**Tracked sprayer with robot arm: product brief**

**Who needs it and why**
- Growers and trial stations treat single plants beside the machine instead of whole rows, and want to use less spray.
- A self-propelled tracked sprayer carries the liquid. A six-axis robot arm aims one nozzle.

**Volume and cost**
- 20 machines a year.
- Works cost at most €30,000 each. Dedicated tooling at most €10,000 in all.

**Spraying**
- 70 litres of spray on board.
- 1.2 to 1.8 L/min at the nozzle.
- Nozzle tip reaches at least 800 mm beyond the outer edge of one track.
- The arm carries 2 kg at its flange (ISO 9409-1-31.5-4-M5), so other tools fit.
- The nozzle can stay on a plant while the machine drives past at 4 km/h.

**Driving**
- 4 km/h on the level. Climbs 15° with a full tank, continuously.
- Mean ground pressure below 15 kPa with a full tank, for wet soil.
- Ground clearance at least 90 mm, standing with a full tank.
- Two hours of spraying per charge, from a 48 V supply.

**Size and mass**
- At most 1,500 mm long and 900 mm wide over the tracks.
- At most 1,400 mm wide over everything, with the nozzle parked inboard.
- At most 250 kg with the tank empty.

**Environment and safety**
- Works in rain, mud and its own spray. Arm and control electronics to IP54.
- At least two emergency stops. Each one stops tracks, arm and spray.
- After a stop or a power cut the arm restarts without finding its joint positions again.

**Service**
- Tracks, filter and other wearing parts can be changed with hand tools.
- Hoses are standard 3/8 inch.

Processes and suppliers are open.

The designer's answer:

## What the field asks of the machine

I budget 190 kg empty, so 260 kg with 70 litres. On 15° the slope takes 260 × 9.81 × 0.26 = 660 N. Rolling resistance at a tenth of the weight adds about 250 N, so the tracks must pull about 910 N continuously.

For ground pressure, two tracks 150 mm wide bear over 840 mm between the end road wheels: 2,550 N / 0.252 m² = 10 kPa.

For the arm, I estimate 5 kg for the upper arm, 1.5 kg each for elbow and forearm, and 1 kg for wrist and nozzle. The whole arm is about 15 kg.

## Where the arm stands, and other layout choices

From the base axis to the nozzle tip the stretched arm measures 50 + 505 + 86 + 117 = 758 mm.

| Choice | Alternative | Why it loses |
|---|---|---|
| Arm outboard, 612 mm from the centreline | Arm on the deck's centreline | The tip reaches 758 − 400 = 358 mm past the track; 800 is asked |
| Sprung arms, seven road wheels a side | Wheels fixed to the frame | A hump lifts the frame, and a few wheels carry it |
| Rotationally moulded tank | Blow-moulded tank | Its mould doesn't fit the tooling budget |
| J3 servo midway along the link, with a belt | Servo in line with the elbow reducer | It would stand 33 mm out of an 88 mm wide link |
| Aluminium road wheels, 0.56 kg | Steel wheels | 28 of them add about 30 kg |

## Two tubes that hold the arm past the track

Two 20 mm square tubes, 200 mm apart, run across the hull and out over the left track. The worst case is, within a few percent, the arm stretched fore or aft. One tube then carries 100 N of weight plus 37 N m / 0.2 m = 185 N, together 285 N. I allow three times that for bumps, 855 N.

A web under each root moves the bare tube's critical section 95 mm out, to a lever of 292 mm. The stress there is 855 × 292 / 947 mm³ = 264 MPa. S235 would yield, so these tubes are S355 with a 3 mm wall. The stronger steel doesn't help the weld at the web's tip: its fatigue life under repeated bumps must be worked out before release, and the tubes must grow if it falls short. Behind each web a rib inside the hull takes the thrust to floor and rim.

## Six joints in narrow links

| Axis | Needed, N m | Rated / peak, N m |
|---|---|---|
| J1 | 10 on a 15° slope; 37 to reach 127°/s in 0.1 s | 28 / 57 |
| J2 | 32 | 40 / 82 |
| J3 | 12 | 16 / 37 |
| J4, J5 | 2.2 | 5.4 / 16 and 5 / 11 |
| J6 | 1, with the load 50 mm off axis | 4 / 11 |

J2 is 9.81 × (2 × 0.59 + 5 × 0.12 + 1.5 × 0.25 + 1.5 × 0.38 + 1 × 0.52) = 32 N m. To hold a plant at 4 km/h and 0.5 m radius, J1 turns at 1.11 / 0.5 = 2.2 rad/s, or 127°/s. It can do 180°/s.

Two servo sizes serve all six axes: 0.54 N m for J1 to J3 and 0.063 N m for the wrist. Strain wave reducers with crossed-roller output bearings carry the links. J2, J3 and J5 get a second bearing on a trunnion opposite. The trunnions slide in their bearings, so only the reducer fixes the joint along its axis.

Each servo has a spring-applied brake and a turn counter on a backup cell, so a stop doesn't lose the joint angles. A pin in a groove ends J1's travel at ±162°.

## Tracks: pull, tension and travel

Each sprocket is driven at 51 N m rated and 120 N m peak. At the cord's radius of 87.5 mm, two tracks give 2 × 51 / 0.0875 = 1,170 N against the 910 N needed. At 150 rpm, 11 teeth of 50 mm pitch give 1.38 m/s, or 4.9 km/h.

The drive shaft runs in two 6005 bearings. The second sits inside the hollow sprocket hub, 32 mm from the track's middle. With the wall bearing alone the overhang would be 98 mm.

Six swing arms a side are 228 mm long; the seventh, at the rear, is a shorter bogie that also holds a low wheel. All turn on lined bushes that need no grease. Springs of 19, 28 and 41 N/mm stand inside the frame, the stiffest at the two ends, where they also keep the track taut. Square posts stop the arms at 3° down and 5° up.

The rear idler slides 3 mm forward and 12 mm rearward. A jack bolt between track and hull sets it, and four through bolts clamp it.

## Water above, electrics below

The tank lies across the hull. Its two grooves rest on rails, and four posts keep it from sliding. Held by its weight alone, it would fall out with 70 kg of spray if the machine tipped over, so a steel strap crosses it in each groove and is bolted to two posts. The strap stands on edge, 4 mm thick and 30 mm high, 4 mm above the tank. Upside down, each carries half of 76 kg, 373 N. At three times that, all at mid-span, the stress is 1,119 × 314 / 4 / 600 mm³ = 146 MPa, which S235 bears. The open rear bay holds the sealed battery and drains through the floor. A bulkhead parts it from the dry bay, where the electronics sit on a tray under two gasketed lids.

The battery stores 48 × 45 = 2,160 Wh. I estimate 630 W while spraying.

## Twenty a year, with one large mould

| Pieces | Material | Process and what it asks |
|---|---|---|
| Hull, lids, side plates, webs, ribs, tank straps | S235; hull sides S355; lids 5052 | Laser and brake; flat parts with few bends |
| Rails, posts, cross tubes | Square steel tube | Sawn; posts and cross tubes also drilled |
| Cheeks, arm links, idler carriers | 6061-T6 | Milled; each swing arm cheek has its seats cut in one set-up |
| Wheels, rollers, hubs, trunnions | 6061-T6 | Turned; a wheel's rim and bore in one chucking |
| Axles, drive shafts | C45 | Turned from bar |
| Arm covers | PA12 | Laser sintered, no mould |
| Tank | HDPE | Rotationally moulded in one piece; the mould's two halves part at the bead |
| Springs | Spring steel | Coiled, closed ends |

I buy the tracks, gearmotors, reducers, frameless motors, brakes, bearings, pump, nozzle, battery and controllers.

## Cables and hoses

One 5 mm cable carries power and data through the hollow joints, where spray and crops can't catch it. Guard tubes keep it off the fast shafts of J1 and J4, and loose loops spread the twist. The 3/8 inch hose stays outside, tied to a post, with a free loop to the nozzle. The controller must hold J1, J4 and J6 within what that hose allows.

## Building and servicing it

1. Weld hull and tank frame, coat them, and fit the electronics tray.
2. Build each track frame on the bench and bolt it on from outside.
3. Fit rollers, gearmotors and the inner sprocket halves. Slide the track on sideways, then add the outer wheels and sprocket halves. A track change repeats this last step.
4. Fit stop buttons, pump and battery, and close the lids.
5. Build the arm's base. Build elbow, forearm and wrist as one unit, join it to the upper arm, and screw the shoulder's cheeks on from both sides. Thread the cable as each joint closes.
6. Set in the tank, bolt its straps over it, bolt on the arm, connect the hoses and tension the tracks.

J3's belt is reached under a cover. The filter's ball valve shuts off a full tank while its screen is cleaned.

## Check against the brief

- **70 litres:** about 70 by estimate, with nothing to spare; to be worked out from the model before the mould is ordered, and to be tested.
- **Spray flow:** the pump is rated 7.9 L/min and is pulsed down to 1.2 to 1.8; to be tested. The 03 tip passes 1.2 at 3 bar, so 1.8 takes 3 × 1.5² = 6.75 bar. The pump cuts out at 6.9, which leaves almost nothing for losses, so a larger tip must be chosen.
- **Reach past the track:** met by the links, 612 + 758 − 400 = 970 mm; the hose's slack at full stretch is to be tested.
- **2 kg and the ISO flange:** met at rest on the torques above, with link masses still to be weighed. Threefold bumps would put 96 N m on J2, above its peak of 82: the controller must fold a loaded arm on rough ground, or J2 needs a larger reducer.
- **Nozzle held on a plant at 4 km/h:** J1 is fast enough down to a radius of 0.36 m from the arm's base axis. The speeds at which J2 and J3 must stretch and fold the arm meanwhile are still to be worked out; tracking to be tested.
- **4 km/h:** met, 4.9. **15° full:** met by calculation, 1,170 N against 910; soil grip to be tested.
- **Ground pressure:** met, 10 kPa on average against 15; the rear, under tank and battery, presses harder.
- **Clearance:** 110 mm empty, about 103 full by estimate; to be tested.
- **Two hours:** about 3.4 by estimate; to be tested.
- **Size:** met. Length about 1,360 mm of 1,500; 800 of 900 over the tracks; about 1,245 of 1,400 from the sensor on the arm plate to the tank's far end.
- **250 kg:** 190 budgeted; to be weighed.
- **IP54:** seals and gaskets are provided; to be tested, as is the running gear in mud and spray.
- **Stops:** three buttons on a two-channel relay act on tracks, arm and pump; to be tested. With one on each front post, the tank would hide both from behind, and the left one would lie inboard of the arm. So one stands on the nose, one on the right front post, and one on the right rear post, facing rearward. All are at least 830 mm from the arm's base axis; the nozzle tip reaches 758.
- **Restart without finding positions:** provided by the turn counters; to be tested.
- **Service:** hand tools suffice for belts and filter, though J1's belt needs the arm off its plate. Getting the track's lugs over the upper rollers is to be tested. Wheel bearings and arm bushes are pressed in; a hand puller for them has to be found and tried. Hoses are 3/8 inch.
- **Cost and tooling:** not costed, so neither €30,000 a machine nor €10,000 of tooling is shown; quotes must settle both. Laser, mill and printer work, bought drives and a single large mould serve the aim.

Trade-offs I accept:
- A road wheel moves only 17 to 25 mm in all, so rough ground will be felt.
- The rear stop button's screws face the tank, so the tank must come off before its box can be changed.
- Some blind holes leave little metal: 1.0 mm under flat-bottomed holes in the upper arm's near plate and in the base flange, 1.25 mm under the drill's point in the elbow's sole. None may be drilled deeper.
- In the last half of the idler's rearward travel its rearmost bolt bears mostly on the carrier's tenons, and the other three clamp the plates.

design.py (build123d, millimetres) builds the pieces and their assembly, and ends with product, the parts list, where each made piece names the folder of its shop programs. Its other words: bodies: what moves as one, the first standing still; joins: how the copies of a body hold; joints: a tree, each at 0 in the pose drawn; stops: copies that meet at the end of a range; couples: gears, screws, belts and cables; springs: their two ends; cables: drawn only; order: each copy with the way it comes from, and how far; show: about six seconds of the product at work; bends: pressed aside as the other moves; carries: the load of its use; yearly: how many are made in a year; spec: the ratings, loads, sizes and flows of such a product; drives: what moves each axis; tools: tool points with their payload. Part 1 of 5:

FILE: design.py
"""Tracked field sprayer with a six-axis arm. x runs across the hull, y forward, z up; the pump hangs at the rear."""

import functools
import math
from collections import defaultdict, namedtuple

from build123d import *


# ---------------------------------------------------------------- threads and fits
PITCH = {2: 0.4, 2.5: 0.45, 3: 0.5, 4: 0.7, 5: 0.8, 6: 1, 8: 1.25, 10: 1.5, 12: 1.5, 16: 1.5, 27: 2}
CLEAR = {2: 2.4, 2.5: 2.9, 3: 3.4, 4: 4.5, 5: 5.5, 6: 6.6, 8: 9, 10: 11}
CAP_HEAD = {2: 3.8, 2.5: 4.5, 3: 5.5, 4: 7, 5: 8.5, 6: 10, 8: 13, 10: 16}  # ISO 4762
KEY_SIZE = {2: 1.5, 2.5: 2, 3: 2.5, 4: 3, 5: 4, 6: 5, 8: 6, 10: 8}
BEARINGS = {"686": (6, 13, 5), "688": (8, 16, 5), "6001": (12, 28, 8), "6002": (15, 32, 9), "6005": (25, 47, 12), "6803": (17, 26, 5), "6805": (25, 37, 7)}  # all 2RS C3: two rubber seals, greased for life, with the wider play that pressed rings need
LEAD_IN = 0.5
RUN_FIT, SLIP_FIT, PRESS_FIT = 0.08, 0.04, 0.04
FITS = {size: (bore + (0.008 if bore < 10 else 0.01), d - 0.01, width) for size, (bore, d, width) in BEARINGS.items()}  # journal m5, seat N7, and width
SLIDING_SEATS = {size: d + 0.02 for size, (_, d, _) in BEARINGS.items()}  # G7
SLIDING_JOURNALS, END_FLOAT = {size: bore - 0.02 for size, (bore, _, _) in BEARINGS.items()}, 0.5  # g6, and the gap between a floating ring and its shoulder

# ---------------------------------------------------------------- hull
SHEET, WALL_T, BEND_R = 3, 4, 3
HULL_HALF, HULL_REAR, HULL_NOSE, HULL_FLOOR, HULL_TOP = 225, -525, 710, 110, 418
WALL_TOP, BAY_HALF = HULL_TOP - SHEET, HULL_HALF - WALL_T
REAR_KNEE, FLOOR_REAR, FLOOR_FRONT, NOSE_KNEE = 195, -440, 655, 165
BULKHEAD_Y, BULKHEAD_GLANDS, GLAND_Z = -110, (-40, 0, 40, 80), 300
WET_BAY = (150, -473, -120)  # half width, rear, front
RIM_NUTS, BOND_SCREW_AT = [(x, y) for x in (-172, 172) for y in (-500, -390)] + [(0, -500)], (-476, 389)  # round the open bay; in each side wall
Lid = namedtuple("Lid", "half rear front across along")  # across, along: screws on an edge
DECK, HATCH, LID_LAND = Lid(HULL_HALF, 190, HULL_NOSE, 4, 4), Lid(201, -29, 145, 4, 2), 24
GASKET_T, RIVET_NUT, RIVET_NUT_HEAD = 3, (9, 20), (13, 2)  # the nuts' heads stop the lids with the foam squeezed by a third
ANTENNA_AT, VENT_AT = (25, 528), (-48, 556)
NOSE_STOP_AT, NOSE_GLAND_AT = (140, 640), (140, 524)  # stop button on the deck lid, and the gland of its lead
RIM_GLANDS = [(x, -68) for x in (-90, -130, 170)]  # arm, sensors, and the right stop button
PANEL_HOLE, WALL_PORT_AT = 22.5, (58, 385)  # IEC 60947-5-1; isolator and charge socket in the side walls
RELEASE_AT, RESET_AT = (-100, 95), (100, 95)  # in the hatch: brake release, and reset after a stop
BATTERY, BATTERY_Y, STRAP_W, PAD, PAD_FITTED = (236, 200, 280), -337, 40, (28, 36, 3), 2
STUD_L, STUD_HOLE = 15, 8  # the hole clears the stud's flange
TRAY_HALF, TRAY_Y, TRAY_L, TRAY_Z = 150, 165, 410, 140
Device = namedtuple("Device", "x y length width height")
DEVICES = {  # on the tray
    "Track driver": Device(0, 235, 170, 110, 45),
    "Arm controller": Device(-72, 110, 110, 90, 35),
    "Converter": Device(82, 120, 90, 70, 32),
    "Receiver": Device(-100, 10, 50, 35, 15),
    "Contactor": Device(0, 35, 50, 45, 60),
    "Main fuse": Device(-6, -3, 60, 25, 25),
    "Branch fuses": Device(-95, 46, 50, 25, 25),
    "Standby fuses": Device(-95, -25, 50, 25, 25),
    "Encoder cell": Device(20, 71, 50, 20, 24),
    "Safety relay": Device(-70, 332, 100, 70, 29),
    "Precharge relay": Device(105, 332, 30, 30, 36),
    "Precharge resistor": Device(35, 332, 50, 28, 22),
}
STOP_BOARD, STOP_BOARD_AT, STOP_BOARD_HOLES, BOARD_T, BOARD_POST = (106, 70), (88, 22), (98, 62), 1.6, 10
STOP_BOARD_PLUGS = {"SUPPLY": (34, 27), "STOP": (12, 27), "LOGIC": (-3, 27), "RADIO": (-20, 27), "RAILS": (-36, 27),
                    "PUMP": (34, -27), "RIGHT BRAKE": (12, -27), "LEFT BRAKE": (-4, -27), "COIL": (-20, -27), "PRECHARGE": (-36, -27)}

# ---------------------------------------------------------------- tank frame
TUBE, TUBE_WALL, CROSS_WALL = 20, 2, 3
RAIL_X, RAIL_REAR, RAIL_FRONT, RAIL_TOP = 215, -527, 180, HULL_TOP + TUBE
POST_TOP, POST_SPREAD = 712, 157
TANK_STRAP, TANK_STRAP_BOLT_Z = (30, 26), 700  # how far each strap stands above the posts' tops, and reaches down beside them
WEEP_D, WEEP_HEIGHT = 4, 6  # in each open post's front face, just over its weld
GUSSET = (82, 100)
CROSS_Y, CROSS_END = (-42, 158), -725
CROSS_WEB, WALL_RIB = (95, 90), 35  # reach and depth of the web under each cross tube's root, and the rib behind it
STOP_BUTTON_AT, STOP_BOX, STOP_BOX_SCREWS = (39, 615), (68, 53), 48  # off the face of its post, and height
ARM_PLATE, ARM_PLATE_AT, ARM_PLATE_T = (208, 264), (-620, 48), 5
ARM_PLATE_BOLTS = (-688, -553)
SENSOR_AT, SENSOR_EAR = (-731, 106), 13

# ---------------------------------------------------------------- tank
TANK_Y, TANK_WALL, TANK_R, TANK_EDGE_R = -234, 5, 26, 9
TANK_ROWS = [(430, 452, 149), (484, 492, 151), (572, 495, 153), (677, 490, 148), (716, 441, 108)]  # z, half length, half width
TANK_SEAM, TANK_TOP = TANK_ROWS[2][0], TANK_ROWS[-1][0]
GROOVE_W, GROOVE_DEPTH, BEAD = 56, 8, (1, 2)
RECESS, RECESS_PITCH = (62, 138, 40), 297
CHANNEL_W, CHANNEL_X, CHANNEL_LUG = 80, 440, (20, 26)
NOTCH_X, NOTCH_Y, NOTCH_Z = 404, -96, 504
PORT_X, PORT_Z, PORT_D, BOSS_H, FILLER_X, FILLER_H = 429, 471, 22, 14, 388, 14
BOSS_FLANGE = (28, 3)
UNION_D, UNION_PITCH, UNION_THREAD, OUTLET_BORE = 21, 1.814, 8, 12  # ISO 228 G1/2
UNION_SEAL, UNION_GAP, UNION_COLLAR, UNION_NECK = (18.5, 2), 1.6, 2.4, 15  # the flat seal is squeezed by a fifth under the valve's collar
UNION_NUT, VALVE_Z = (28, 6.5), 7  # the nut's diameter and top, and the foot of the valve's body, from the outlet's face

# ---------------------------------------------------------------- running gear; t is measured across from a track's middle
TRACK_X, TRACK_W, BELT_T, CLEAT_H = 325, 150, 10, 10
CLEAT_BAR, CLEAT_BLOCK, CLEAT_Y = (132, 9), (30, 22), -504
TRACK_PITCH, TRACK_LUGS, CORD_DEPTH, SPROCKET_TEETH = 50, 59, 5, 11  # the pitch holds at the cord, so deep in the belt
LUG_W, LUG_H, LUG_BASE, LUG_TIP = 86, 12, 16, 8
WHEEL_R, WHEEL_Z, WHEEL_PITCH, WHEEL_REAR, WHEELS = 60, 80, 140, -330, 7
WHEEL_IN, WHEEL_OUT, WHEEL_FACE = 46, 71, 67
LOW_WHEEL, IDLER = (-427, 105, 33), (-524, 258, 80)  # y, z, radius
SPROCKET = (630, 214, round(SPROCKET_TEETH * TRACK_PITCH / (2 * math.pi) - CORD_DEPTH, 1))
ROLLER_Y, ROLLER_R = (-188, 104), 32
CHEEK_IN, CHEEK_OUT, PLATE_IN, PLATE_T, PLATE_CORNER_R = 34, 44, 60, 4, 1
PLATE_OUT = PLATE_IN + PLATE_T
SWING_L, SWING_ANGLE, SEAT_ALONG, SWING_R = 228, 38.5, 143, 19
DROOP, BUMP = -3, 5  # each arm's travel from its ride height with the tank empty
SWING_SLOT = (97, 14, 30)  # along the arm, width, length between centres
BOGIE_PIVOT, BOGIE_SEAT = (-450, 182), (-335, 130)
SEAT_RISE, SEAT_BAR, SEAT_SPIGOT = 120, (30, 16), (19, 8)
SPRINGS_BY_NAME = {"Bogie spring": (30, 5), "Rear spring": (29, 4.5), "Spring": (28, 4)}  # outside and wire: 41, 28 and 19 N/mm
ARM_SPRINGS = ["Bogie spring", "Rear spring", *["Spring"] * (WHEELS - 3), "Bogie spring"]  # from the rear; the two end arms also keep the track taut
SPRING_COILS, SPRING_FREE, BUFFER = 10, 114, (18, 82)  # the buffer in each spring takes over from 3 degrees
SPRING_FITTED = SEAT_RISE - SEAT_BAR[1]
PIVOT_D, PIVOT_PLAY = 16, 0.3
BUSH, BUSH_FLANGE, PIVOT_SEAL = (18, 17), (24, 1), (32, 6)  # diameter and length: ISO 3547 flanged bush, and the V-ring over it as fitted
PIVOT_SEAT, PIVOT_SHOULDER, PIVOT_WAIST, PIVOT_BORE = 24, (27, 4), 20, 17  # the tube through both cheeks; its waist passes the next spring
STOP_BAR, SWING_STOPS, BOGIE_STOPS = 16, (64, 30), (42, 20)  # bump and droop stop along each arm
SPACER_D, SPACER_SPIGOT, SPACER_THREAD, TIE_D, TIE_PILOT = 20, 12, 24, 16, 3
TIE_BARS = [(-374, 252), (-95, 290), (340, 272)]
INNER_WINDOWS = [(-317, -275), (-75, 6), (182, 284), (360, 425)]  # from and to, in the inner plate
EDGE_UNDER, STRIP_UNDER = 6, 3  # the side plates' upper edges and their wear strips lie so far under the track
STRIP, STRIP_CROWN, STRIP_Y = (150, 9, 12), 6, (-360, -50, 224, 382)  # each strip lies in a notch, which takes the track's drag
TENSION_Y, TENSION_Z, TENSION_SCREWS, TENSION_BAR = -350, 290, 26, (40, 12)
CARRIER_SCREWS = [(-382, TENSION_Z), (-418, TENSION_Z + 17), (-418, TENSION_Z - 17), (-440, TENSION_Z)]
SLACKEN, TIGHTEN = 3, 12  # the idler's travel forward and rearward
TENON_W, TENON_HALF, TENON_GAP = 8, 5, 7  # on each face of the carrier, flush in the last bolt's open slot: it bears washer and nut block where the plate ends
JACK_T, JACK_L, JACK_LUG, JACK_END, NUT_BLOCK_T = 87, 45, 12, 96, 10  # the jack bolt lies between track and hull
AXLE_D, END_THREAD, PIVOT_THREAD, ROLLER_THREAD = 16, 15, 18, 20
SPROCKET_PCD, SPROCKET_PILOT, STAR_IN, DRIVE_D, DRIVE_KEY = 84, 68, 24, 25, (8, 7, 50)
GEARBOX_PCD, GEARBOX_W = 85, 92

# ---------------------------------------------------------------- pump
PUMP_X, PUMP_Y, PUMP_PORT_Z, PUMP_FEET = 18, -582, 356, [(x, z) for x in (-44, 44) for z in (230, 282)]
PUMP_GLAND_AT, PUMP_SWITCH_AT = (-142, 365), (155, 362)
HOSE_D = 16

# ---------------------------------------------------------------- arm: axes and the pose
ARM_AT = (-612, 64, RAIL_TOP + TUBE + ARM_PLATE_T)
SHOULDER_OFFSET, SHOULDER_H, UPPER_L, ELBOW_OFFSET, FORE_L, FLANGE_L = 50, 180, 242, 95, 245, 86
J1_POSE, J2_POSE, J3_POSE, J4_POSE, J5_POSE = -27, 22, -64, 14, 39

Reducer = namedtuple("Reducer", "flange_d flange_t pcd screws screw body_d out_d length out_pcd out_screws out_screw out_depth")
SIZE_20 = Reducer(82, 8, 75, 8, 3, 68, 54, 27, 40, 8, 4, 9)
CUP_20 = SIZE_20._replace(length=45)  # the shoulder's is the long, stronger build; 20, 17 and 14 are flat
SIZE_17 = Reducer(66, 7, 59, 6, 3, 52, 40, 25, 28, 8, 3, 8)
SIZE_14 = Reducer(58, 6, 51, 6, 3, 44, 34, 23, 24, 6, 3, 8)
SIZE_11 = Reducer(48, 5, 42, 4, 2.5, 36, 24, 17, 12, 6, 2.5, 5.5)
OUTPUT_PILOT, BACK_PILOT, PILOT_FIT = 2.5, (6, 3), 0.02  # the output's depth in its link; a motor's pilot in the back: wider than the output by, and deep

# Servos: the front face is z = 0, the body lies below it
Servo = namedtuple("Servo", "d stator_d bore stack winding housing brake bearing shaft stub pilot mount_pcd mount tie plate wires lead socket")
LARGE = Servo(60, 50, 30, 14, 3, 29, 10, "688", 8, 18.5, 22, 30, 3, 2.5, 4, 3.2, 5, (18, 9, 6))
SMALL = Servo(33, 25, 14, 8, 2.5, 22, 8, "686", 6, 14, 14, 20, 2.5, 2, 3, 2.2, 4, (13, 6, 5))
FRONT_WALL, SHIELD_T, TIE_L, SHAFT_FLAT = 6, 5, 20, 0.5
MAGNET, MAGNET_STAND, MAGNET_GAP = (8, 3), 1.5, 2  # off the shaft's end and off the board: 45 mT at the angle sensor, 19 mT at the turn counter behind it
MAGNET_CUP, MAGNET_SEAT, MAGNET_SPIGOT = 10, (8.1, 2), (3, 4)
ENCODER, ENCODER_T, ENCODER_HOLES, ENCODER_PLUG = (27, 17), 0.8, 22, -6.5
ENCODER_POST, POST_THREAD = MAGNET_STAND + MAGNET[1] + MAGNET_GAP, 6.5
WAVE_ROOM, WAVE_SQUEEZE = 0.8, 0.2  # a wave washer behind the rear bearing preloads both; its outer ring slides, and the front one is glued

# Toothed belts: pitch, width, thickness, the pulley's seat above the servo's face, and the teeth on servo and reducer
Belt = namedtuple("Belt", "pitch width thick seat teeth")
HTD3, GT2 = Belt(3, 9, 1.5, 7.5, (28, 28)), Belt(2, 6, 1, 6, (18, 36))
INPUT_D, HOLLOW_D = 14, 10  # a belt-driven reducer's input shaft and its bore
BUS_D, GUARD, GUARD_COLLAR = 5, (9, 7, 43), (12, 1.5)  # the arm's cable, and the tube that keeps it off the fast shafts of J1 and J4
DRIVE_BOX, TWIN_DRIVE_BOX, DRIVE_TAB = (28, 28, 12), (32, 36, 16), 3.5

# Base and turret: z from the underside of the flange
BASE_W, BASE_T, BASE_BOLTS = 160, 8, 132
DRUM_D, DRUM_WALL, DRUM_TOP, DRUM_DECK, DRUM_SCREWS = 144, 6, 99, 11, 6
PANEL, PANEL_X, PANEL_Z, CONNECTOR_Z, PANEL_SCREWS = (34, 62, 5), 69.5, 54, 60, (12, 26)
DRUM_PORTS = [(172, 30, 12), (-60, 28, 5), (-138, 92, 3), (-138, 15, 3)]  # angle, height, thread: vent, earth screw, two index screws
EARTH_TAG = (40, 38, 0.5)
J1_CENTRES, J1_MOTOR_ANGLE, J1_PILLAR, J1_PILLAR_R, J1_DRIVE_AT = 34.5, 157.5, 26, 56, (36, -10)
J1_LIMIT, J1_STOP_R, J1_STOP_PIN, J1_GROOVE = 162, 48, (8, 16), (8.4, 5)  # a pin in the drum runs in a groove of the table
J1_STOP_HOLE = J1_STOP_PIN[0] - 0.02  # undersize dowel reamer: only its grip holds the upright m6 pin
TABLE_D, TABLE_BOTTOM, TABLE_FLOOR, TABLE_TOP, LUG_TOP, LUG_IN = 156, 100, 114, 120, 133, 33
LUG_SCREWS, LUG_DOWEL, LUG_SCREW_Z = (-10, 8, 26), 37, 127
FORK_IN, FORK_OUT, SHOULDER_R = 45, 60, 42
FAR_BOSS_D, FAR_WEB = 78, 5  # round the shoulder's reducer
CAP_D, CAP_T, CAP_PCD, CONE = 66, 5, 56, (44, 22, 9)
FOOT_COVER, FOOT_COVER_SCREWS, GROOVE_ANGLE = (28, 82, -20, 2), [(x, y) for x in (33, 67) for y in (-54, -25)], -67.5

# Upper arm: x along the link, z toward the near side
UPPER_R, UPPER_END_R, UPPER_HALF, UPPER_NEAR, UPPER_FAR, UPPER_WALL = 46, 38, 44, 33, -36, 11
UPPER_FORK, UPPER_WEB, BELT_FLOOR, FORK_BLEND = 196, -9, -15, 12
UPPER_TIES, TIE_SINK, J3_MOTOR_X, J3_PLATE_SCREWS, UPPER_DRIVES = (46, 86, 188), 3.3, 140, (38, 23), [(74, 16), (74, -16)]
TIE_THREAD, TIE_DRILLED = 7.4, 8.5  # in the near plate, with a flat floor under the cover's recess
UPPER_DOWELS, DOWEL_IN_BODY, GROOVE_SEAL = ((66, 1), (178, -1)), 6, (185, 10)  # x and side; from x, and length
UPPER_DOWEL_D, DOWEL_IN_PLATE, DOWEL_SLOT = 5, 4.5, (0.02, 2)  # the second dowel's play in each plate, across its slot and along it
UPPER_COVER, UPPER_COVER_SCREWS = (50, 203, 37, 34, 1.5), [(x, y) for x in (64, 140, 190) for y in (-29, 29)]
BELT_WINDOW, BELT_COVER, BELT_COVER_SCREWS = (16, 21), (96, 29.5, 2), [(108, 0), (200, -25), (200, 25), (267, 0)]
ELBOW_CAP_D, ELBOW_CAP_T, ELBOW_CAP_PCD, TRUNNION_D = 60, 4, 49, 28

# Elbow: origin on J3, x away from the wrist, J4 at y = ELBOW_OFFSET
NECK_R, NECK_NEAR, NECK_FAR, SOLE_Y, SOLE_T, SOLE_REAR = 36, 32, -8, 50, 8, 52
HOOD_R, HOOD_WALL, HOOD_REAR, WALL_FRONT, WALL_BACK = 38, 3, 72, -47, -39
HOOD_SCREWS = (-20, 29)
J4_CENTRES, J4_MOTOR_ANGLE, J4_PILLAR, J4_DRIVE_AT = 25.4, 38, 12, (32, 18)

# Forearm: origin at the wrist's centre, x toward the elbow
FORE_TIP_R, FORE_ROOT_H, FORE_HALF, FORE_FORK, FORE_GAP, FORE_END, COLLAR_D, COLLAR_X = 30, 33, 35, 57, 29, 197, 76, 176
FORE_ROOM, FORE_NEAR_COVER, FORE_FAR_COVER, COVER_WALL = (62, 183, 23), 12, 17, 2
FORE_BLEND = 10.5  # at the root of the fork
FORE_COVER_SCREWS = [(x, s * y) for x, y in ((43, 25), (168, 27.5)) for s in (-1, 1)]
J5_MOTOR_X, J5_PLATE_SCREWS, FORE_DRIVE_X = 100, (21, 15), 152

# Wrist: the tool points along -x
WRIST_FRONT, WRIST_H, WRIST_HALF, WRIST_REAR, WRIST_SEAT = -75, 29, 28, 36, -57
WRIST_COVER, WRIST_COVER_SCREWS = (-72, -28, 24, 2.5), [(-67, -16), (-67, 16), (-40, -8), (-40, 8)]
TOOL_D, TOOL_T, TOOL_PCD, TOOL_PILOT, NOSE_T = 40, 11, 31.5, 20, 7  # ISO 9409-1-31.5-4-M5
TOOL_RECESS = (5, 2)  # depth of the pilot in its face, and of the reducer's in its back
HOLDER_D, HOLDER_T, HOLDER_L = 48, 5, 13

# Zero marks: small blind holes that a gauge lines up when the axes are mastered
MARK, UPPER_MARK, FORE_MARKS, TOOL_MARK = (2.5, 3), (20, 8), [(112, 28), (167, 24)], (22.5, -6)  # diameter and depth; x and z; angle and z
WRIST_MARKS, WRIST_SLOT, WALL_SCREW_ANGLE = [(-49, 19), (-7, 19)], (24, 4, 2), 29  # the slot between the two marks takes the gauge's key


# ---------------------------------------------------------------- sizes that follow from the above
def polar(r, angle, centre=(0, 0)):
    return centre[0] + r * math.cos(math.radians(angle)), centre[1] + r * math.sin(math.radians(angle))


def ring(pcd, count, start=0, centre=(0, 0)):
    return [polar(pcd / 2, start + 360 * k / count, centre) for k in range(count)]


def corners(dx, dy, centre=(0, 0)):
    return [(centre[0] + a * dx, centre[1] + b * dy) for a in (-1, 1) for b in (-1, 1)]


def tangent_angle(a, b):
    """Direction of the outward normal of the line that touches circles a and b, going anticlockwise."""
    return math.degrees(math.atan2(b[1] - a[1], b[0] - a[0]) - math.acos((a[2] - b[2]) / math.dist(a[:2], b[:2])))


def under_track(y, depth):
    """Height of a point that lies so deep under the track's upper run."""
    normal = math.radians(tangent_angle(SPROCKET, IDLER))
    return IDLER[1] + (IDLER[2] - depth - (y - IDLER[0]) * math.cos(normal)) / math.sin(normal)


def stop_post(pivot, along, angle, half):
    """Centre and angle of the square post that an edge meets flat; the edge runs at that angle, so far to the left of the pivot."""
    return *polar(half + math.copysign(STOP_BAR / 2, half), angle + 90, polar(along, angle, pivot)), angle


ROAD_WHEELS = [(WHEEL_REAR + k * WHEEL_PITCH, WHEEL_Z) for k in range(WHEELS)]
PIVOTS = [BOGIE_PIVOT] + [polar(-SWING_L, -SWING_ANGLE, wheel) for wheel in ROAD_WHEELS[1:]]
LOWER_SEATS = [BOGIE_SEAT] + [polar(SEAT_ALONG, -SWING_ANGLE, pivot) for pivot in PIVOTS[1:]]
UPPER_SEATS = [(y, z + SEAT_RISE) for y, z in LOWER_SEATS]
SPARE_SEATS = [(y, z + 17) for y, z in UPPER_SEATS[1:]]  # second height for the spring seats
SWING_WAIST, BOGIE_R = 17, 17
BOGIE_ANGLE = math.degrees(math.atan2(BOGIE_SEAT[1] - BOGIE_PIVOT[1], BOGIE_SEAT[0] - BOGIE_PIVOT[0]))
BOGIE_HEEL = tangent_angle((*BOGIE_PIVOT, BOGIE_R), (*LOW_WHEEL[:2], SWING_R)) + 90
BUMP_STOPS = [stop_post(BOGIE_PIVOT, BOGIE_STOPS[0], BOGIE_ANGLE + BUMP, BOGIE_R)] + [stop_post(pivot, SWING_STOPS[0], BUMP - SWING_ANGLE, SWING_WAIST) for pivot in PIVOTS[1:]]
DROOP_STOPS = [stop_post(BOGIE_PIVOT, BOGIE_STOPS[1], BOGIE_HEEL + DROOP, -BOGIE_R)] + [stop_post(pivot, SWING_STOPS[1], DROOP - SWING_ANGLE, -SWING_WAIST) for pivot in PIVOTS[1:]]
STOP_POSTS = BUMP_STOPS + DROOP_STOPS
MOUNTS = [(y, z) for y, z, _ in STOP_POSTS] + TIE_BARS
TENSION_HOLES = [(TENSION_Y, TENSION_Z + s * TENSION_SCREWS / 2) for s in (-1, 1)]
JACK_TIP = TENSION_Y - TENSION_BAR[1] / 2
ROLLERS = [(y, under_track(y, ROLLER_R)) for y in ROLLER_Y]
STRIPS, UPPER_RUN = [(y, under_track(y, STRIP_UNDER)) for y in STRIP_Y], tangent_angle(SPROCKET, IDLER) - 90
PIVOT_END = PLATE_IN - PIVOT_PLAY - BUSH_FLANGE[1]
SPACER_L = TRACK_X - PLATE_OUT - HULL_HALF
TRACK_WHEELS = [IDLER, LOW_WHEEL, (*ROAD_WHEELS[0], WHEEL_R), (*ROAD_WHEELS[-1], WHEEL_R), SPROCKET]
STRAP_HALF = BATTERY[0] / 2 + SHEET / 2
FLOOR_TOP = HULL_FLOOR + SHEET
STRAP_STUDS = [(s * (STRAP_HALF + 18), BATTERY_Y) for s in (-1, 1)]
TRAY_STUDS = corners(TRAY_HALF + 16, TRAY_L / 2 - 55, (0, TRAY_Y))
J1_BACK = DRUM_TOP - DRUM_DECK - SIZE_20.flange_t
J1_OUT = J1_BACK + SIZE_20.length
J1_FACE = DRUM_TOP - DRUM_DECK - J1_PILLAR - LARGE.plate
J2_BACK = UPPER_FAR + CUP_20.flange_t
J2_OUT = J2_BACK - CUP_20.length
FAR_BOSS_END = J2_OUT - FAR_WEB
SUMP_AT = polar(J1_CENTRES, J1_MOTOR_ANGLE)
J3_BACK = BELT_FLOOR - SIZE_17.flange_t
J3_OUT = J3_BACK + SIZE_17.length
J4_BACK = WALL_BACK + SIZE_14.flange_t
J4_OUT = FORE_L + J4_BACK - SIZE_14.length
J5_BACK = -FORE_HALF - SIZE_11.flange_t
J5_OUT = J5_BACK + SIZE_11.length
J6_BACK = WRIST_SEAT - SMALL.plate
FOOT_Y = TABLE_TOP - SHOULDER_H
J4_AROUND = 270 - J4_MOTOR_ANGLE
KNEE = SHEET / 2 * math.tan(math.radians(22.5))
FLOOR_FROM, FLOOR_TO = FLOOR_REAR + 40, FLOOR_FRONT - 40
REAR_LINE = [(HULL_REAR + SHEET / 2, WALL_TOP), (HULL_REAR + SHEET / 2, REAR_KNEE + KNEE), (FLOOR_REAR + KNEE, HULL_FLOOR + SHEET / 2), (FLOOR_FROM, HULL_FLOOR + SHEET / 2)]
NOSE_LINE = [(HULL_NOSE - SHEET / 2, WALL_TOP), (HULL_NOSE - SHEET / 2, NOSE_KNEE + KNEE), (FLOOR_FRONT - KNEE, HULL_FLOOR + SHEET / 2), (FLOOR_TO, HULL_FLOOR + SHEET / 2)]


def top_hat(half, height):
    return [(-half - 28, SHEET / 2), (-half, SHEET / 2), (-half, height), (half, height), (half, SHEET / 2), (half + 28, SHEET / 2)]


def upper_half(x):
    """Half height of the upper arm at x."""
    return UPPER_R + (UPPER_END_R - UPPER_R) * x / UPPER_L


def opening(lid):
    """Half width, rear and front of the opening under a lid."""
    return lid.half - LID_LAND, lid.rear + LID_LAND, lid.front - LID_LAND


def lid_screws(lid):
    half, rear, front = lid.half - LID_LAND / 2, lid.rear + LID_LAND / 2, lid.front - LID_LAND / 2
    grid = [(i, j) for i in range(lid.across) for j in range(lid.along) if i in (0, lid.across - 1) or j in (0, lid.along - 1)]
    return [(2 * half * i / (lid.across - 1) - half, rear + (front - rear) * j / (lid.along - 1)) for i, j in grid]


def device_screws(device):
    return [(device.x + s * (device.length / 2 + 5), device.y) for s in (-1, 1)]


def drive_screws(at, box=DRIVE_BOX):
    return [(at[0] + s * (box[0] / 2 + DRIVE_TAB), at[1]) for s in (-1, 1)]


DRY_BAY, LID_SCREWS = opening(DECK), lid_screws(DECK) + lid_screws(HATCH)
STRAP_TOP = BATTERY[2] + PAD_FITTED + SHEET / 2
STRAP_LINE = top_hat(STRAP_HALF, STRAP_TOP)[:3] + [(45 - STRAP_HALF, STRAP_TOP)]
TRAY_LINE = top_hat(TRAY_HALF, TRAY_Z - FLOOR_TOP - SHEET / 2)
UPPER_TIE_HOLES = [(x, s * (upper_half(x) - UPPER_WALL / 2)) for x in UPPER_TIES for s in (-1, 1)]
UPPER_DOWEL_HOLES = [(x, s * (upper_half(x) - UPPER_WALL / 2)) for x, s in UPPER_DOWELS]


# ================================================================ sketches and features
ON, UNDER = (Align.CENTER, Align.CENTER, Align.MIN), (Align.CENTER, Align.CENTER, Align.MAX)


def top(z):
    """A face that looks up at that height."""
    return Plane.XY.offset(z)


def bottom(z):
    """A face that looks down at that height; its y runs the other way."""
    return Plane((0, 0, z), (1, 0, 0), (0, 0, -1))


def flipped(points):
    return [(x, -y) for x, y in points]


def facing(origin, normal, x_dir):
    return Plane(origin, x_dir, normal)


def outline(points, plane=Plane.XY):
    """A polygon; a third number rounds that corner."""
    turns = []
    for before, (x, y, *radius), after in zip(points[-1:] + points[:-1], points, points[1:] + points[:1]):
        here = Vector(x, y)
        a, b = (Vector(*before[:2]) - here).normalized(), (Vector(*after[:2]) - here).normalized()
        half = math.radians(a.get_angle(b)) / 2
        r = radius[0] if radius else 0
        turns.append([here + a * (r / math.tan(half)), here + (a + b).normalized() * (r / math.sin(half) - r), here + b * (r / math.tan(half))] if r else [here])
    edges = [Edge.make_three_point_arc(*turn) for turn in turns if len(turn) == 3]
    edges += [Edge.make_line(p[-1], q[0]) for p, q in zip(turns, turns[1:] + turns[:1])]
    face = Face(Wire(edges))
    return plane * (face if face.normal_at().Z > 0 else -face)


def wrap(circles, plane=Plane.XY):
    """The outline of a band round circles (x, y, r), given anticlockwise."""
    angles = [tangent_angle(a, b) for a, b in zip(circles, circles[1:] + circles[:1])]
    with BuildSketch() as sketch:
        with BuildLine():
            for k, (here, there) in enumerate(zip(circles, circles[1:] + circles[:1])):
                CenterArc(here[:2], here[2], angles[k - 1], (angles[k] - angles[k - 1]) % 360)
                Line(polar(here[2], angles[k], here), polar(there[2], angles[k], there))
        make_face()
    return plane * sketch.face()


def window(x0, x1, y0, y1, r, plane=Plane.XY):
    return outline([(x, y, r) if r else (x, y) for x, y in ((x0, y0), (x1, y0), (x1, y1), (x0, y1))], plane)


def profile(points):
    """Half section (r, z) of a turned piece; a third number chamfers that corner."""
    broken = []
    for before, (r, z, *size), after in zip(points[-1:] + points[:-1], points, points[1:] + points[:1]):
        for other in (before, after) if size else ():
            step = size[0] / math.dist((r, z), other[:2])
            broken.append((r + (other[0] - r) * step, z + (other[1] - z) * step))
        broken += [] if size else [(r, z)]
    return outline(broken, Plane.XZ)


def discs(plane, points, d, height):
    with Locations(plane), Locations(*points):
        Cylinder(d / 2, height, align=ON)


def holes(plane, points, d, depth):
    with Locations(plane), Locations(*points):
        Cylinder(d / 2, depth, align=UNDER, mode=Mode.SUBTRACT)


def counterbores(plane, points, screw, depth, sunk):
    holes(plane, points, CLEAR[screw], depth)
    holes(plane, points, math.ceil(2 * CAP_HEAD[screw] + 0.5) / 2, sunk)


def lead_in(plane, points, d, size=LEAD_IN):
    with Locations(plane), Locations(*points):
        Cone(d / 2 - 0.1, d / 2 + size, size + 0.1, align=UNDER, mode=Mode.SUBTRACT)


def countersinks(plane, points, screw, depth):
    holes(plane, points, CLEAR[screw], depth)
    lead_in(plane, points, CLEAR[screw], (2.24 * screw - CLEAR[screw]) / 2 + 0.05)


def seats(plane, points, d, depth):
    """A bore with a lead-in."""
    holes(plane, points, d, depth)
    lead_in(plane, points, d)


def tap_drill(d):
    return math.ceil(round((d - PITCH[d]) * 10, 3)) / 10


def tapped(plane, points, d, depth, drilled=None):
    """Blind threads, drilled so deep, or else two pitches deeper."""
    holes(plane, points, d, depth)
    holes(plane, points, tap_drill(d), drilled or depth + 2 * PITCH[d])


def reamed(plane, points, d, depth):
    """Blind dowel holes; the drill goes deeper than the reamer."""
    holes(plane, points, d, depth)
    holes(plane, points, d - 0.2, depth + 1)


def pocket(sketch, depth):
    extrude(sketch, -depth, mode=Mode.SUBTRACT)


def hole_and_slot(plane, points, d, depth):
    """Seats of two dowels: a reamed hole locates the piece, and a slot that points at the hole clocks it."""
    (hole, slot), (across, along) = points, DOWEL_SLOT
    angle = math.degrees(math.atan2(slot[1] - hole[1], slot[0] - hole[0]))
    reamed(plane, [hole], d, depth)
    pocket(wrap([(*polar(s * along / 2, angle, slot), (d + across) / 2) for s in (-1, 1)], plane), depth)


def marks(y, points):
    """Zero marks at (x, z) in a link's upper side."""
    d, depth = MARK
    holes(facing((0, y + 1, 0), (0, 1, 0), (1, 0, 0)), flipped(points), d, depth + 1)


def slots(plane, points, d, travel, depth):
    for x, y in points:
        pocket(wrap([(x - travel / 2, y, d / 2), (x + travel / 2, y, d / 2)], plane), depth)


def block(x0, x1, y0, y1, z0, z1, mode=Mode.ADD):
    with Locations(((x0 + x1) / 2, (y0 + y1) / 2, (z0 + z1) / 2)):
        Box(abs(x1 - x0), abs(y1 - y0), abs(z1 - z0), mode=mode)


def rim(part, z):
    """The outer edges of the flat face at that height."""
    return part.faces().filter_by(Plane.XY).filter_by_position(Axis.Z, z - 0.01, z + 0.01).sort_by(SortBy.AREA)[-1].outer_wire().edges()


def sharp_corners(part, z):
    """The upright edges at the outside corners of the flat face at that height."""
    edges = list(Wire(rim(part, z)).order_edges())
    turn = Face(Wire(edges)).normal_at().Z
    tips = [a @ 1 for a, b in zip(edges, edges[1:] + edges[:1]) if (a % 1).cross(b % 0).Z * turn > 0.1]
    return [part.edges().filter_by(Axis.Z).sort_by_distance(tip)[0] for tip in tips]


def folded(line, plane):
    """Section of a bent sheet whose middle runs through these points."""
    sides = []
    for way in (1, -1):
        side = []
        for k, point in enumerate(line):
            a, b = (Vector(q) - Vector(p) for p, q in ((line[max(k - 1, 0)], line[max(k, 1)]), (line[min(k, len(line) - 2)], line[min(k + 1, len(line) - 1)])))
            a, b = a.normalized(), b.normalized()
            at = Vector(point) + Vector(-a.Y - b.Y, a.X + b.X) * (way * SHEET / 2 / (1 + a.dot(b)))
            turn = a.cross(b).Z * way
            side.append((at.X, at.Y) if abs(turn) < 1e-6 else (at.X, at.Y, BEND_R if turn > 0 else BEND_R + SHEET))
        sides.append(side)
    return outline(sides[0] + sides[1][::-1], plane)


CENTRE = [(0, 0)]


# ================================================================ hull
def make_hull_side():
    with BuildPart() as side:
        bend = BEND_R + SHEET
        extrude(outline([(HULL_REAR, WALL_TOP), (HULL_REAR, REAR_KNEE, bend), (FLOOR_REAR, HULL_FLOOR, bend), (FLOOR_FRONT, HULL_FLOOR, bend), (HULL_NOSE, NOSE_KNEE, bend), (HULL_NOSE, WALL_TOP)]), WALL_T)
        holes(top(WALL_T), MOUNTS, SPACER_SPIGOT + 0.2, WALL_T)
        holes(top(WALL_T), [WALL_PORT_AT], PANEL_HOLE, WALL_T)
        holes(top(WALL_T), [BOND_SCREW_AT], CLEAR[6], WALL_T)
        holes(top(WALL_T), ring(GEARBOX_PCD, 4, 45, SPROCKET), CLEAR[8], WALL_T)
        holes(top(WALL_T), ROLLERS, CLEAR[10], WALL_T)
        holes(top(WALL_T), [SPROCKET[:2]], 56, WALL_T)
    return side.part


def make_hull_floor():
    with BuildPart() as floor:
        block(-BAY_HALF, BAY_HALF, FLOOR_FROM, FLOOR_TO, 0, SHEET)
        holes(top(SHEET), [(s * 180, FLOOR_FROM + 30) for s in (-1, 1)], 10.5, SHEET)  # drains of the open bay
    return floor.part


def make_hull_rear():
    with BuildPart() as rear:
        extrude(folded(REAR_LINE, Plane.YZ), BAY_HALF, both=True)
        outside = Plane.XZ.offset(-HULL_REAR)
        holes(outside, [(PUMP_X + x, z) for x, z in PUMP_FEET], CLEAR[5], SHEET)
        holes(outside, [PUMP_GLAND_AT, PUMP_SWITCH_AT], 12.5, SHEET)
    return rear.part


def make_hull_nose():
    with BuildPart() as nose:
        extrude(folded(NOSE_LINE, Plane.YZ), BAY_HALF, both=True)
    return nose.part


def make_bulkhead():
    with BuildPart() as wall:  # parts the open bay from the dry one
        block(-BAY_HALF, BAY_HALF, FLOOR_TOP, WALL_TOP, 0, SHEET)
        holes(top(SHEET), [(x, GLAND_Z) for x in BULKHEAD_GLANDS], 16.5, SHEET)
    return wall.part


def make_wall_rib():
    with BuildPart() as rib:  # carries the web's thrust to floor and rim
        extrude(outline([(0, FLOOR_TOP), (WALL_RIB, FLOOR_TOP), (WALL_RIB, RAIL_TOP - CROSS_WEB[1], 20), (LID_LAND / 2, WALL_TOP), (0, WALL_TOP)]), SHEET)
    return rib.part


def make_hull_rim():
    with BuildPart() as plate:
        block(-HULL_HALF, HULL_HALF, HULL_REAR, HULL_NOSE, 0, SHEET)
        for half, rear, front in (WET_BAY, DRY_BAY, opening(HATCH)):
            pocket(window(-half, half, rear, front, 6, top(SHEET)), SHEET)
        holes(top(SHEET), LID_SCREWS + RIM_NUTS, RIVET_NUT[0], SHEET)
        holes(top(SHEET), RIM_GLANDS, 16.5, SHEET)
    return plate.part


def lid_plate(lid, ports, d):
    with BuildPart() as plate:
        extrude(window(-lid.half, lid.half, lid.rear, lid.front, 6), SHEET)
        holes(top(SHEET), lid_screws(lid), CLEAR[6], SHEET)
        holes(top(SHEET), ports, d, SHEET)
    return plate.part


def lid_gasket(lid):
    half, rear, front = opening(lid)
    with BuildPart() as gasket:
        extrude(window(-lid.half, lid.half, lid.rear, lid.front, 6), GASKET_T)
        pocket(window(-half, half, rear, front, 6, top(GASKET_T)), GASKET_T)
        holes(top(GASKET_T), lid_screws(lid), RIVET_NUT_HEAD[0] + 0.5, GASKET_T)
    return gasket.part


def make_deck_lid():
    with BuildPart() as lid:
        add(lid_plate(DECK, [ANTENNA_AT, VENT_AT, NOSE_GLAND_AT], 12.5))
        holes(top(SHEET), [(NOSE_STOP_AT[0] + x, NOSE_STOP_AT[1] + y) for x, y in STOP_BOX_HOLES], CLEAR[4], SHEET)
    return lid.part


def make_deck_gasket():
    return lid_gasket(DECK)


def make_hatch_lid():
    return lid_plate(HATCH, [RELEASE_AT, RESET_AT], PANEL_HOLE)  # over the fuses and the stop board


def make_hatch_gasket():
    return lid_gasket(HATCH)


def make_battery_pad():
    with BuildPart() as pad:
        extrude(window(-PAD[0] / 2, PAD[0] / 2, -PAD[1] / 2, PAD[1] / 2, 2), PAD[2])
    return pad.part


def make_battery_stop():
    with BuildPart() as stop:
        square_tube(-BATTERY[0] / 2, BATTERY[0] / 2)
    return stop.part


def make_battery_strap():
    with BuildPart() as strap:
        extrude(folded(STRAP_LINE, Plane.XZ), STRAP_W / 2, both=True)
        holes(top(SHEET), [(STRAP_STUDS[0][0], 0)], STUD_HOLE, SHEET)
    return strap.part


def make_electrics_tray():
    with BuildPart() as tray:
        extrude(folded(TRAY_LINE, Plane.XZ), TRAY_L / 2, both=True)
        holes(top(SHEET), [(x, y - TRAY_Y) for x, y in TRAY_STUDS], STUD_HOLE, SHEET)
        deck = Plane((0, -TRAY_Y, TRAY_Z - FLOOR_TOP), (1, 0, 0), (0, 0, 1))
        holes(deck, [at for device in DEVICES.values() for at in device_screws(device)], 5.4, SHEET)  # for M4 clinch nuts
        holes(deck, corners(STOP_BOARD_HOLES[0] / 2, STOP_BOARD_HOLES[1] / 2, STOP_BOARD_AT), 3, SHEET)
    return tray.part


def make_stop_board():
    with BuildPart() as board:
        Box(*STOP_BOARD, BOARD_T, align=ON)
        holes(top(BOARD_T), corners(STOP_BOARD_HOLES[0] / 2, STOP_BOARD_HOLES[1] / 2), 3.2, BOARD_T)
    return board.part


# ================================================================ tank frame
def square_tube(start, end, wall=TUBE_WALL):
    half, bore = TUBE / 2, TUBE / 2 - wall
    extrude(window(-half, half, -half, half, wall, Plane.YZ.offset(start)), end - start)
    extrude(window(-bore, bore, -bore, bore, 0, Plane.YZ.offset(start)), end - start, mode=Mode.SUBTRACT)


def make_rail():
    with BuildPart() as rail:
        square_tube(RAIL_REAR, RAIL_FRONT)
    return rail.part


def make_post():
    with BuildPart() as post:
        square_tube(0, POST_TOP - RAIL_TOP)
        holes(facing((WEEP_HEIGHT, TUBE / 2, 0), (0, 1, 0), (1, 0, 0)), CENTRE, WEEP_D, TUBE_WALL)  # lets rain and spray out
        holes(top(TUBE / 2), [(TANK_STRAP_BOLT_Z - RAIL_TOP, 0)], CLEAR[8], TUBE)
    return post.part


def make_cross_tube():
    with BuildPart() as tube:
        square_tube(CROSS_END, HULL_HALF, CROSS_WALL)
        holes(top(TUBE / 2), [(x, 0) for x in ARM_PLATE_BOLTS], CLEAR[8], TUBE)
    return tube.part


def make_gusset():
    with BuildPart() as gusset:
        extrude(outline([(0, 0), (GUSSET[0], 0), (GUSSET[0], 4), (4, GUSSET[1]), (0, GUSSET[1])]), SHEET)
    return gusset.part


def make_cross_web():
    reach, depth = CROSS_WEB
    with BuildPart() as web:
        extrude(outline([(0, 0), (0, -depth), (6, -depth), (reach, -4), (reach, 0)]), SHEET)
    return web.part


STOP_BOX_HOLES = [(s * STOP_BOX_SCREWS / 2, 0) for s in (-1, 1)]


def make_stop_bracket():
    half = STOP_BOX[0] / 2
    with BuildPart() as bracket:
        extrude(outline([(-STOP_BUTTON_AT[0], -half), (half, -half, 6), (half, half, 6), (-STOP_BUTTON_AT[0], half)]), SHEET)
        holes(top(SHEET), STOP_BOX_HOLES, CLEAR[4], SHEET)
    return bracket.part


def make_tank_strap():
    (height, drop), inner, outer = TANK_STRAP, POST_SPREAD - TUBE / 2, POST_SPREAD + TUBE / 2
    low, high = POST_TOP - drop, POST_TOP + height
    with BuildPart() as strap:  # stands on edge over the tank, with its ends beside the posts
        extrude(outline([(-outer, low, 6), (-inner, low, 6), (-inner, POST_TOP, 4), (inner, POST_TOP, 4), (inner, low, 6), (outer, low, 6), (outer, high, 20), (-outer, high, 20)]), PLATE_T)
        holes(top(PLATE_T), [(s * POST_SPREAD, TANK_STRAP_BOLT_Z) for s in (-1, 1)], CLEAR[8], PLATE_T)
    return strap.part


def make_arm_plate():
    with BuildPart() as plate:
        with BuildSketch():
            RectangleRounded(*ARM_PLATE, 10)
            with Locations((SENSOR_AT[0] - ARM_PLATE_AT[0], SENSOR_AT[1] - ARM_PLATE_AT[1])):  # the ear under the sensor
                Circle(SENSOR_EAR)
                Rectangle(SENSOR_EAR, 2 * SENSOR_EAR, align=(Align.MIN, Align.CENTER))
        extrude(amount=ARM_PLATE_T)
        face = Plane((-ARM_PLATE_AT[0], -ARM_PLATE_AT[1], ARM_PLATE_T), (1, 0, 0), (0, 0, 1))
        holes(face, [(x, y) for x in ARM_PLATE_BOLTS for y in CROSS_Y] + corners(BASE_BOLTS / 2, BASE_BOLTS / 2, ARM_AT) + [SENSOR_AT], CLEAR[8], ARM_PLATE_T)
        holes(face, [(ARM_AT[0] + SUMP_AT[0], ARM_AT[1] + SUMP_AT[1])], 14, ARM_PLATE_T)  # for the drain of the arm's base
    return plate.part

# ================================================================ running gear: z of each piece is t
def side_plate(lower_edge):
    """What both side plates share: upper edge, notches for rollers and wear strips, ends, and the holes of the pivots, seats and idler slide."""
    front = ROAD_WHEELS[-1][0]
    upper = [(front - 25, under_track(front - 25, EDGE_UNDER), 20)]
    for y, z in ROLLERS[::-1]:
        upper += [(y + 36, under_track(y + 36, EDGE_UNDER), 4), (y + 34, z), (y - 34, z), (y - 58, under_track(y - 58, EDGE_UNDER), 10)]
    upper += [(IDLER[0], under_track(IDLER[0], EDGE_UNDER)), (IDLER[0], BOGIE_PIVOT[1] + 30)]
    extrude(outline(upper + lower_edge + [(front - 10, 232, 20)]), PLATE_T)
    face = top(PLATE_T)
    holes(face, ROLLERS, 2 * ROLLER_R + 8, PLATE_T)
    for y, z in STRIPS:
        pocket(Pos(y, z) * Rot(0, 0, UPPER_RUN) * window(-STRIP[0] / 2 - 0.5, STRIP[0] / 2 + 0.5, -STRIP_CROWN, 0, 0, face), PLATE_T)
    holes(face, [IDLER[:2]], 2 * IDLER[2] + 8, PLATE_T)
    holes(face, PIVOTS + UPPER_SEATS, CLEAR[8], PLATE_T)
    slots(face, [(y + (SLACKEN - TIGHTEN) / 2, z) for y, z in CARRIER_SCREWS], CLEAR[8], SLACKEN + TIGHTEN, PLATE_T)
    slots(face, CARRIER_SCREWS[-1:], CLEAR[8], 2 * (SLACKEN + TENON_HALF), PLATE_T)


def make_outer_plate():
    with BuildPart() as plate:
        y, z = BOGIE_PIVOT
        edge = [(y - 22, z + 30), (y - 22, z - 18, 14), (y + 16, z - 18, 14), (y + 30, z + 30, 10)]
        for y, z in PIVOTS[1:]:
            edge += [(y - 34, z - 12, 20), (y - 12, z - 26, 20), (y + 20, z - 20, 20), (y + 40, z - 2, 14), (y + 84, z - 2, 20)]
        side_plate(edge)
        holes(top(PLATE_T), TIE_BARS, CLEAR[8], PLATE_T)
        holes(top(PLATE_T), TENSION_HOLES, CLEAR[6], PLATE_T)
        holes(top(PLATE_T), SPARE_SEATS, CLEAR[8], PLATE_T)
        for y, z in (PIVOTS[3], PIVOTS[5]):
            pocket(outline([(y + 86, z + 36, 3), (y + 56, z + 32, 3), (y + 28, z + 4, 3), (y + 68, z + 8, 3)], top(PLATE_T)), PLATE_T)
        fillet(sharp_corners(plate, PLATE_T), PLATE_CORNER_R)
    return plate.part


def make_inner_plate():
    with BuildPart() as plate:  # a lobe under each pivot carries its droop stop
        y, z = BOGIE_PIVOT
        edge = [(y - 34, z + 30), (y - 34, z - 44, 12), (y, z - 44, 8), (y + 20, z - 14, 20)]
        for y, z in PIVOTS[1:]:
            edge += [(y - 24, z - 30, 10), (y - 6, z - 56, 10), (y + 22, z - 56, 10), (y + 40, z - 32, 10), (y + 90, z - 32, 20)]
        side_plate(edge)
        face, bar, (height, thick) = top(PLATE_T), STOP_BAR / 2 + 0.15, TENSION_BAR
        for y, z, angle in STOP_POSTS:
            pocket(Pos(y, z) * Rot(0, 0, angle) * window(-bar, bar, -bar, bar, 0, face), PLATE_T)
        for y0, y1 in INNER_WINDOWS:
            pocket(window(y0, y1, PIVOTS[1][1] + 20, under_track(y1, 23), 10, face), PLATE_T)
        holes(face, TIE_BARS, TIE_D + 0.2, PLATE_T)
        pocket(window(JACK_TIP - 0.2, JACK_TIP + thick + 0.2, TENSION_Z - height / 2 - 0.2, TENSION_Z + height / 2 + 0.2, 0, face), PLATE_T)
    return plate.part


def cheek_holes(axles, seat):
    """The pivot tube's seat at the origin and the bearing seats, from the inner face; the spring seat's screw from the outer."""
    thick = CHEEK_OUT - CHEEK_IN
    seats(bottom(CHEEK_IN), CENTRE, PIVOT_SEAT, thick)
    seats(bottom(CHEEK_IN), flipped(axles), *FITS["6001"][1:])
    holes(top(CHEEK_OUT), axles, 24, thick)
    counterbores(top(CHEEK_OUT), [seat], 6, thick, 5)


def make_swing_cheek():
    with BuildPart() as cheek:
        with BuildSketch(top(CHEEK_IN)) as shape:
            with Locations((0, 0), (SWING_L, 0)):
                Circle(SWING_R)
            Rectangle(SWING_L, 2 * SWING_WAIST, align=(Align.MIN, Align.CENTER))
            fillet(shape.vertices().filter_by_position(Axis.X, 1, SWING_L - 1), 10)
        extrude(amount=CHEEK_OUT - CHEEK_IN)
        cheek_holes([(SWING_L, 0)], (SEAT_ALONG, 0))
        slots(top(CHEEK_OUT), [(SWING_SLOT[0], 0)], *SWING_SLOT[1:], CHEEK_OUT - CHEEK_IN)
    return cheek.part


def bogie_cheek(hand):
    wheel, low, seat = ((y - BOGIE_PIVOT[0], hand * (z - BOGIE_PIVOT[1])) for y, z, *_ in (ROAD_WHEELS[0], LOW_WHEEL, BOGIE_SEAT))
    with BuildPart() as cheek:
        extrude(wrap([(0, 0, BOGIE_R), (*low, SWING_R), (*wheel, SWING_R), (*seat, BOGIE_R)][::hand], top(CHEEK_IN)), CHEEK_OUT - CHEEK_IN)
        cheek_holes([wheel, low], seat)
    return cheek.part


def make_bogie_cheek_right():
    return bogie_cheek(1)


def make_bogie_cheek_left():
    return bogie_cheek(-1)


def both_ends_tapped(low, high, d, depth):
    tapped(top(high), CENTRE, d, depth)
    tapped(bottom(low), CENTRE, d, depth)


def make_pivot_shaft():
    with BuildPart() as shaft:
        r = (PIVOT_D - RUN_FIT) / 2
        revolve(profile([(0, -PLATE_IN), (r, -PLATE_IN, LEAD_IN), (r, PLATE_IN, LEAD_IN), (0, PLATE_IN)]), Axis.Z)
        both_ends_tapped(-PLATE_IN, PLATE_IN, 8, PIVOT_THREAD)
    return shaft.part


def make_pivot_tube():
    seat, neck, (shoulder, width) = (PIVOT_SEAT + PRESS_FIT) / 2, (PIVOT_SEAT - SLIP_FIT) / 2, PIVOT_SHOULDER
    floor = PIVOT_END - BUSH[1]
    with BuildPart() as tube:  # it joins an arm's two cheeks and covers the shaft between its bushes
        half = [(PIVOT_WAIST / 2, CHEEK_IN - width), (shoulder / 2, CHEEK_IN - width), (shoulder / 2, CHEEK_IN), (seat, CHEEK_IN), (seat, CHEEK_OUT), (neck, CHEEK_OUT), (neck, PIVOT_END, LEAD_IN),
                (BUSH[0] / 2, PIVOT_END, LEAD_IN), (BUSH[0] / 2, floor), (PIVOT_BORE / 2, floor)]
        revolve(profile([(r, -z, *c) for r, z, *c in half[::-1]] + half), Axis.Z)
    return tube.part


def spring_seat(half, screw, depth):
    with BuildPart() as seat:
        Box(2 * half, *SEAT_BAR)
        discs(top(SEAT_BAR[1] / 2), CENTRE, *SEAT_SPIGOT)
        chamfer(rim(seat, SEAT_BAR[1] / 2 + SEAT_SPIGOT[1]), 1)
        for s in (-1, 1):
            tapped(facing((s * half, 0, 0), (s, 0, 0), (0, 1, 0)), CENTRE, screw, depth)
    return seat.part


def make_lower_seat():
    return spring_seat(CHEEK_IN, 6, 13)


def make_upper_seat():
    return spring_seat(PLATE_IN, 8, 15)


def coil(d, wire):
    with BuildPart() as spring:
        Cylinder(d / 2, SPRING_FITTED, align=ON)
        holes(top(SPRING_FITTED), CENTRE, d - 2 * wire, SPRING_FITTED)
    return spring.part


def make_spring():
    return coil(*SPRINGS_BY_NAME["Spring"])


def make_rear_spring():
    return coil(*SPRINGS_BY_NAME["Rear spring"])


def make_bogie_spring():
    return coil(*SPRINGS_BY_NAME["Bogie spring"])


def make_axle():
    with BuildPart() as axle:
        d, _, width = FITS["6001"]
        end, neck = WHEEL_FACE - 1, (BEARINGS["6001"][0] - SLIP_FIT) / 2
        half = [(AXLE_D / 2, CHEEK_IN), (d / 2, CHEEK_IN), (d / 2, CHEEK_IN + width), (neck, CHEEK_IN + width), (neck, end, LEAD_IN), (0, end)]
        revolve(profile([(r, -z, *c) for r, z, *c in half[::-1]] + half), Axis.Z)
        both_ends_tapped(-end, end, 8, END_THREAD)
    return axle.part


def wheel_blank(radius, face):
    """A wheel with its bore, and the boss that clamps the bearing's inner ring; face: its outer side, from the rim inward."""
    d, _, width = BEARINGS["6001"]
    boss = CHEEK_IN + width
    revolve(profile([(d / 2, boss, LEAD_IN), (8.3, boss), (8.3, WHEEL_IN), (radius, WHEEL_IN, 1.5), (radius, WHEEL_OUT, 1.5), *face, (d / 2, WHEEL_FACE)]), Axis.Z)


def make_road_wheel():
    with BuildPart() as wheel:
        wheel_blank(WHEEL_R, [(WHEEL_R - 6, WHEEL_OUT), (WHEEL_R - 9, WHEEL_FACE)])
        holes(top(WHEEL_OUT), ring(76, 6, 20), 20, WHEEL_OUT - WHEEL_IN)
    return wheel.part


def make_low_wheel():
    with BuildPart() as wheel:
        wheel_blank(LOW_WHEEL[2], [(LOW_WHEEL[2] - 6, WHEEL_OUT, LEAD_IN), (LOW_WHEEL[2] - 6, WHEEL_FACE)])
    return wheel.part


def make_idler_wheel():
    with BuildPart() as wheel:
        dish, hub = WHEEL_OUT - 8, WHEEL_OUT + 3
        wheel_blank(IDLER[2], [(IDLER[2] - 6, WHEEL_OUT), (IDLER[2] - 6, dish), (27, dish), (27, hub), (19, hub), (19, WHEEL_FACE)])
        holes(top(WHEEL_OUT), ring(96, 6, 18), 25, WHEEL_OUT - WHEEL_IN)
    return wheel.part


def make_axle_washer():
    with BuildPart() as washer:
        Cylinder(18, SHEET, align=ON)
        holes(top(SHEET), CENTRE, CLEAR[8], SHEET)
    return washer.part


def make_idler_carrier():
    front, high, low, _ = ((y - IDLER[0], z - IDLER[1]) for y, z in CARRIER_SCREWS)
    screws = [(y - IDLER[0], z - IDLER[1]) for y, z in CARRIER_SCREWS]
    with BuildPart() as carrier:
        extrude(wrap([(front[0] + 5, front[1] + 6, 6), (*high, 7.5), (0, 0, 22), (*low, 11), (front[0] + 5, front[1] - 6, 6)]), PLATE_IN, both=True)
        y, z = screws[-1]
        extrude(wrap([(y + s * TENON_HALF, z, TENON_W / 2) for s in (-1, 1)]), PLATE_OUT, both=True)
        for face, hand in ((top, 1), (bottom, -1)):
            block(y - TENON_GAP / 2, y + TENON_GAP / 2, z - TENON_W, z + TENON_W, hand * PLATE_IN, hand * PLATE_OUT, Mode.SUBTRACT)
            holes(face(hand * PLATE_OUT), CENTRE, 2 * IDLER[2] + 4, PLATE_OUT - CHEEK_OUT)
            seats(face(hand * CHEEK_OUT), CENTRE, FITS["6001"][1], CHEEK_OUT - CHEEK_IN)
        holes(top(PLATE_OUT), screws, CLEAR[8], 2 * PLATE_OUT)
        holes(top(PLATE_IN), CENTRE, 24, 2 * PLATE_IN)
        holes(top(PLATE_IN), [(48, 14)], 25, 2 * PLATE_IN)
    return carrier.part


def make_tension_block():
    height, thick = TENSION_BAR
    with BuildPart() as bar:  # it passes through the inner plate, and the jack bolt bears on that end
        block(-JACK_END, PLATE_IN, -height / 2, height / 2, -thick / 2, thick / 2)
        tapped(facing((PLATE_IN, 0, 0), (1, 0, 0), (0, 1, 0)), [(z - TENSION_Z, 0) for _, z in TENSION_HOLES], 6, 14)
    return bar.part
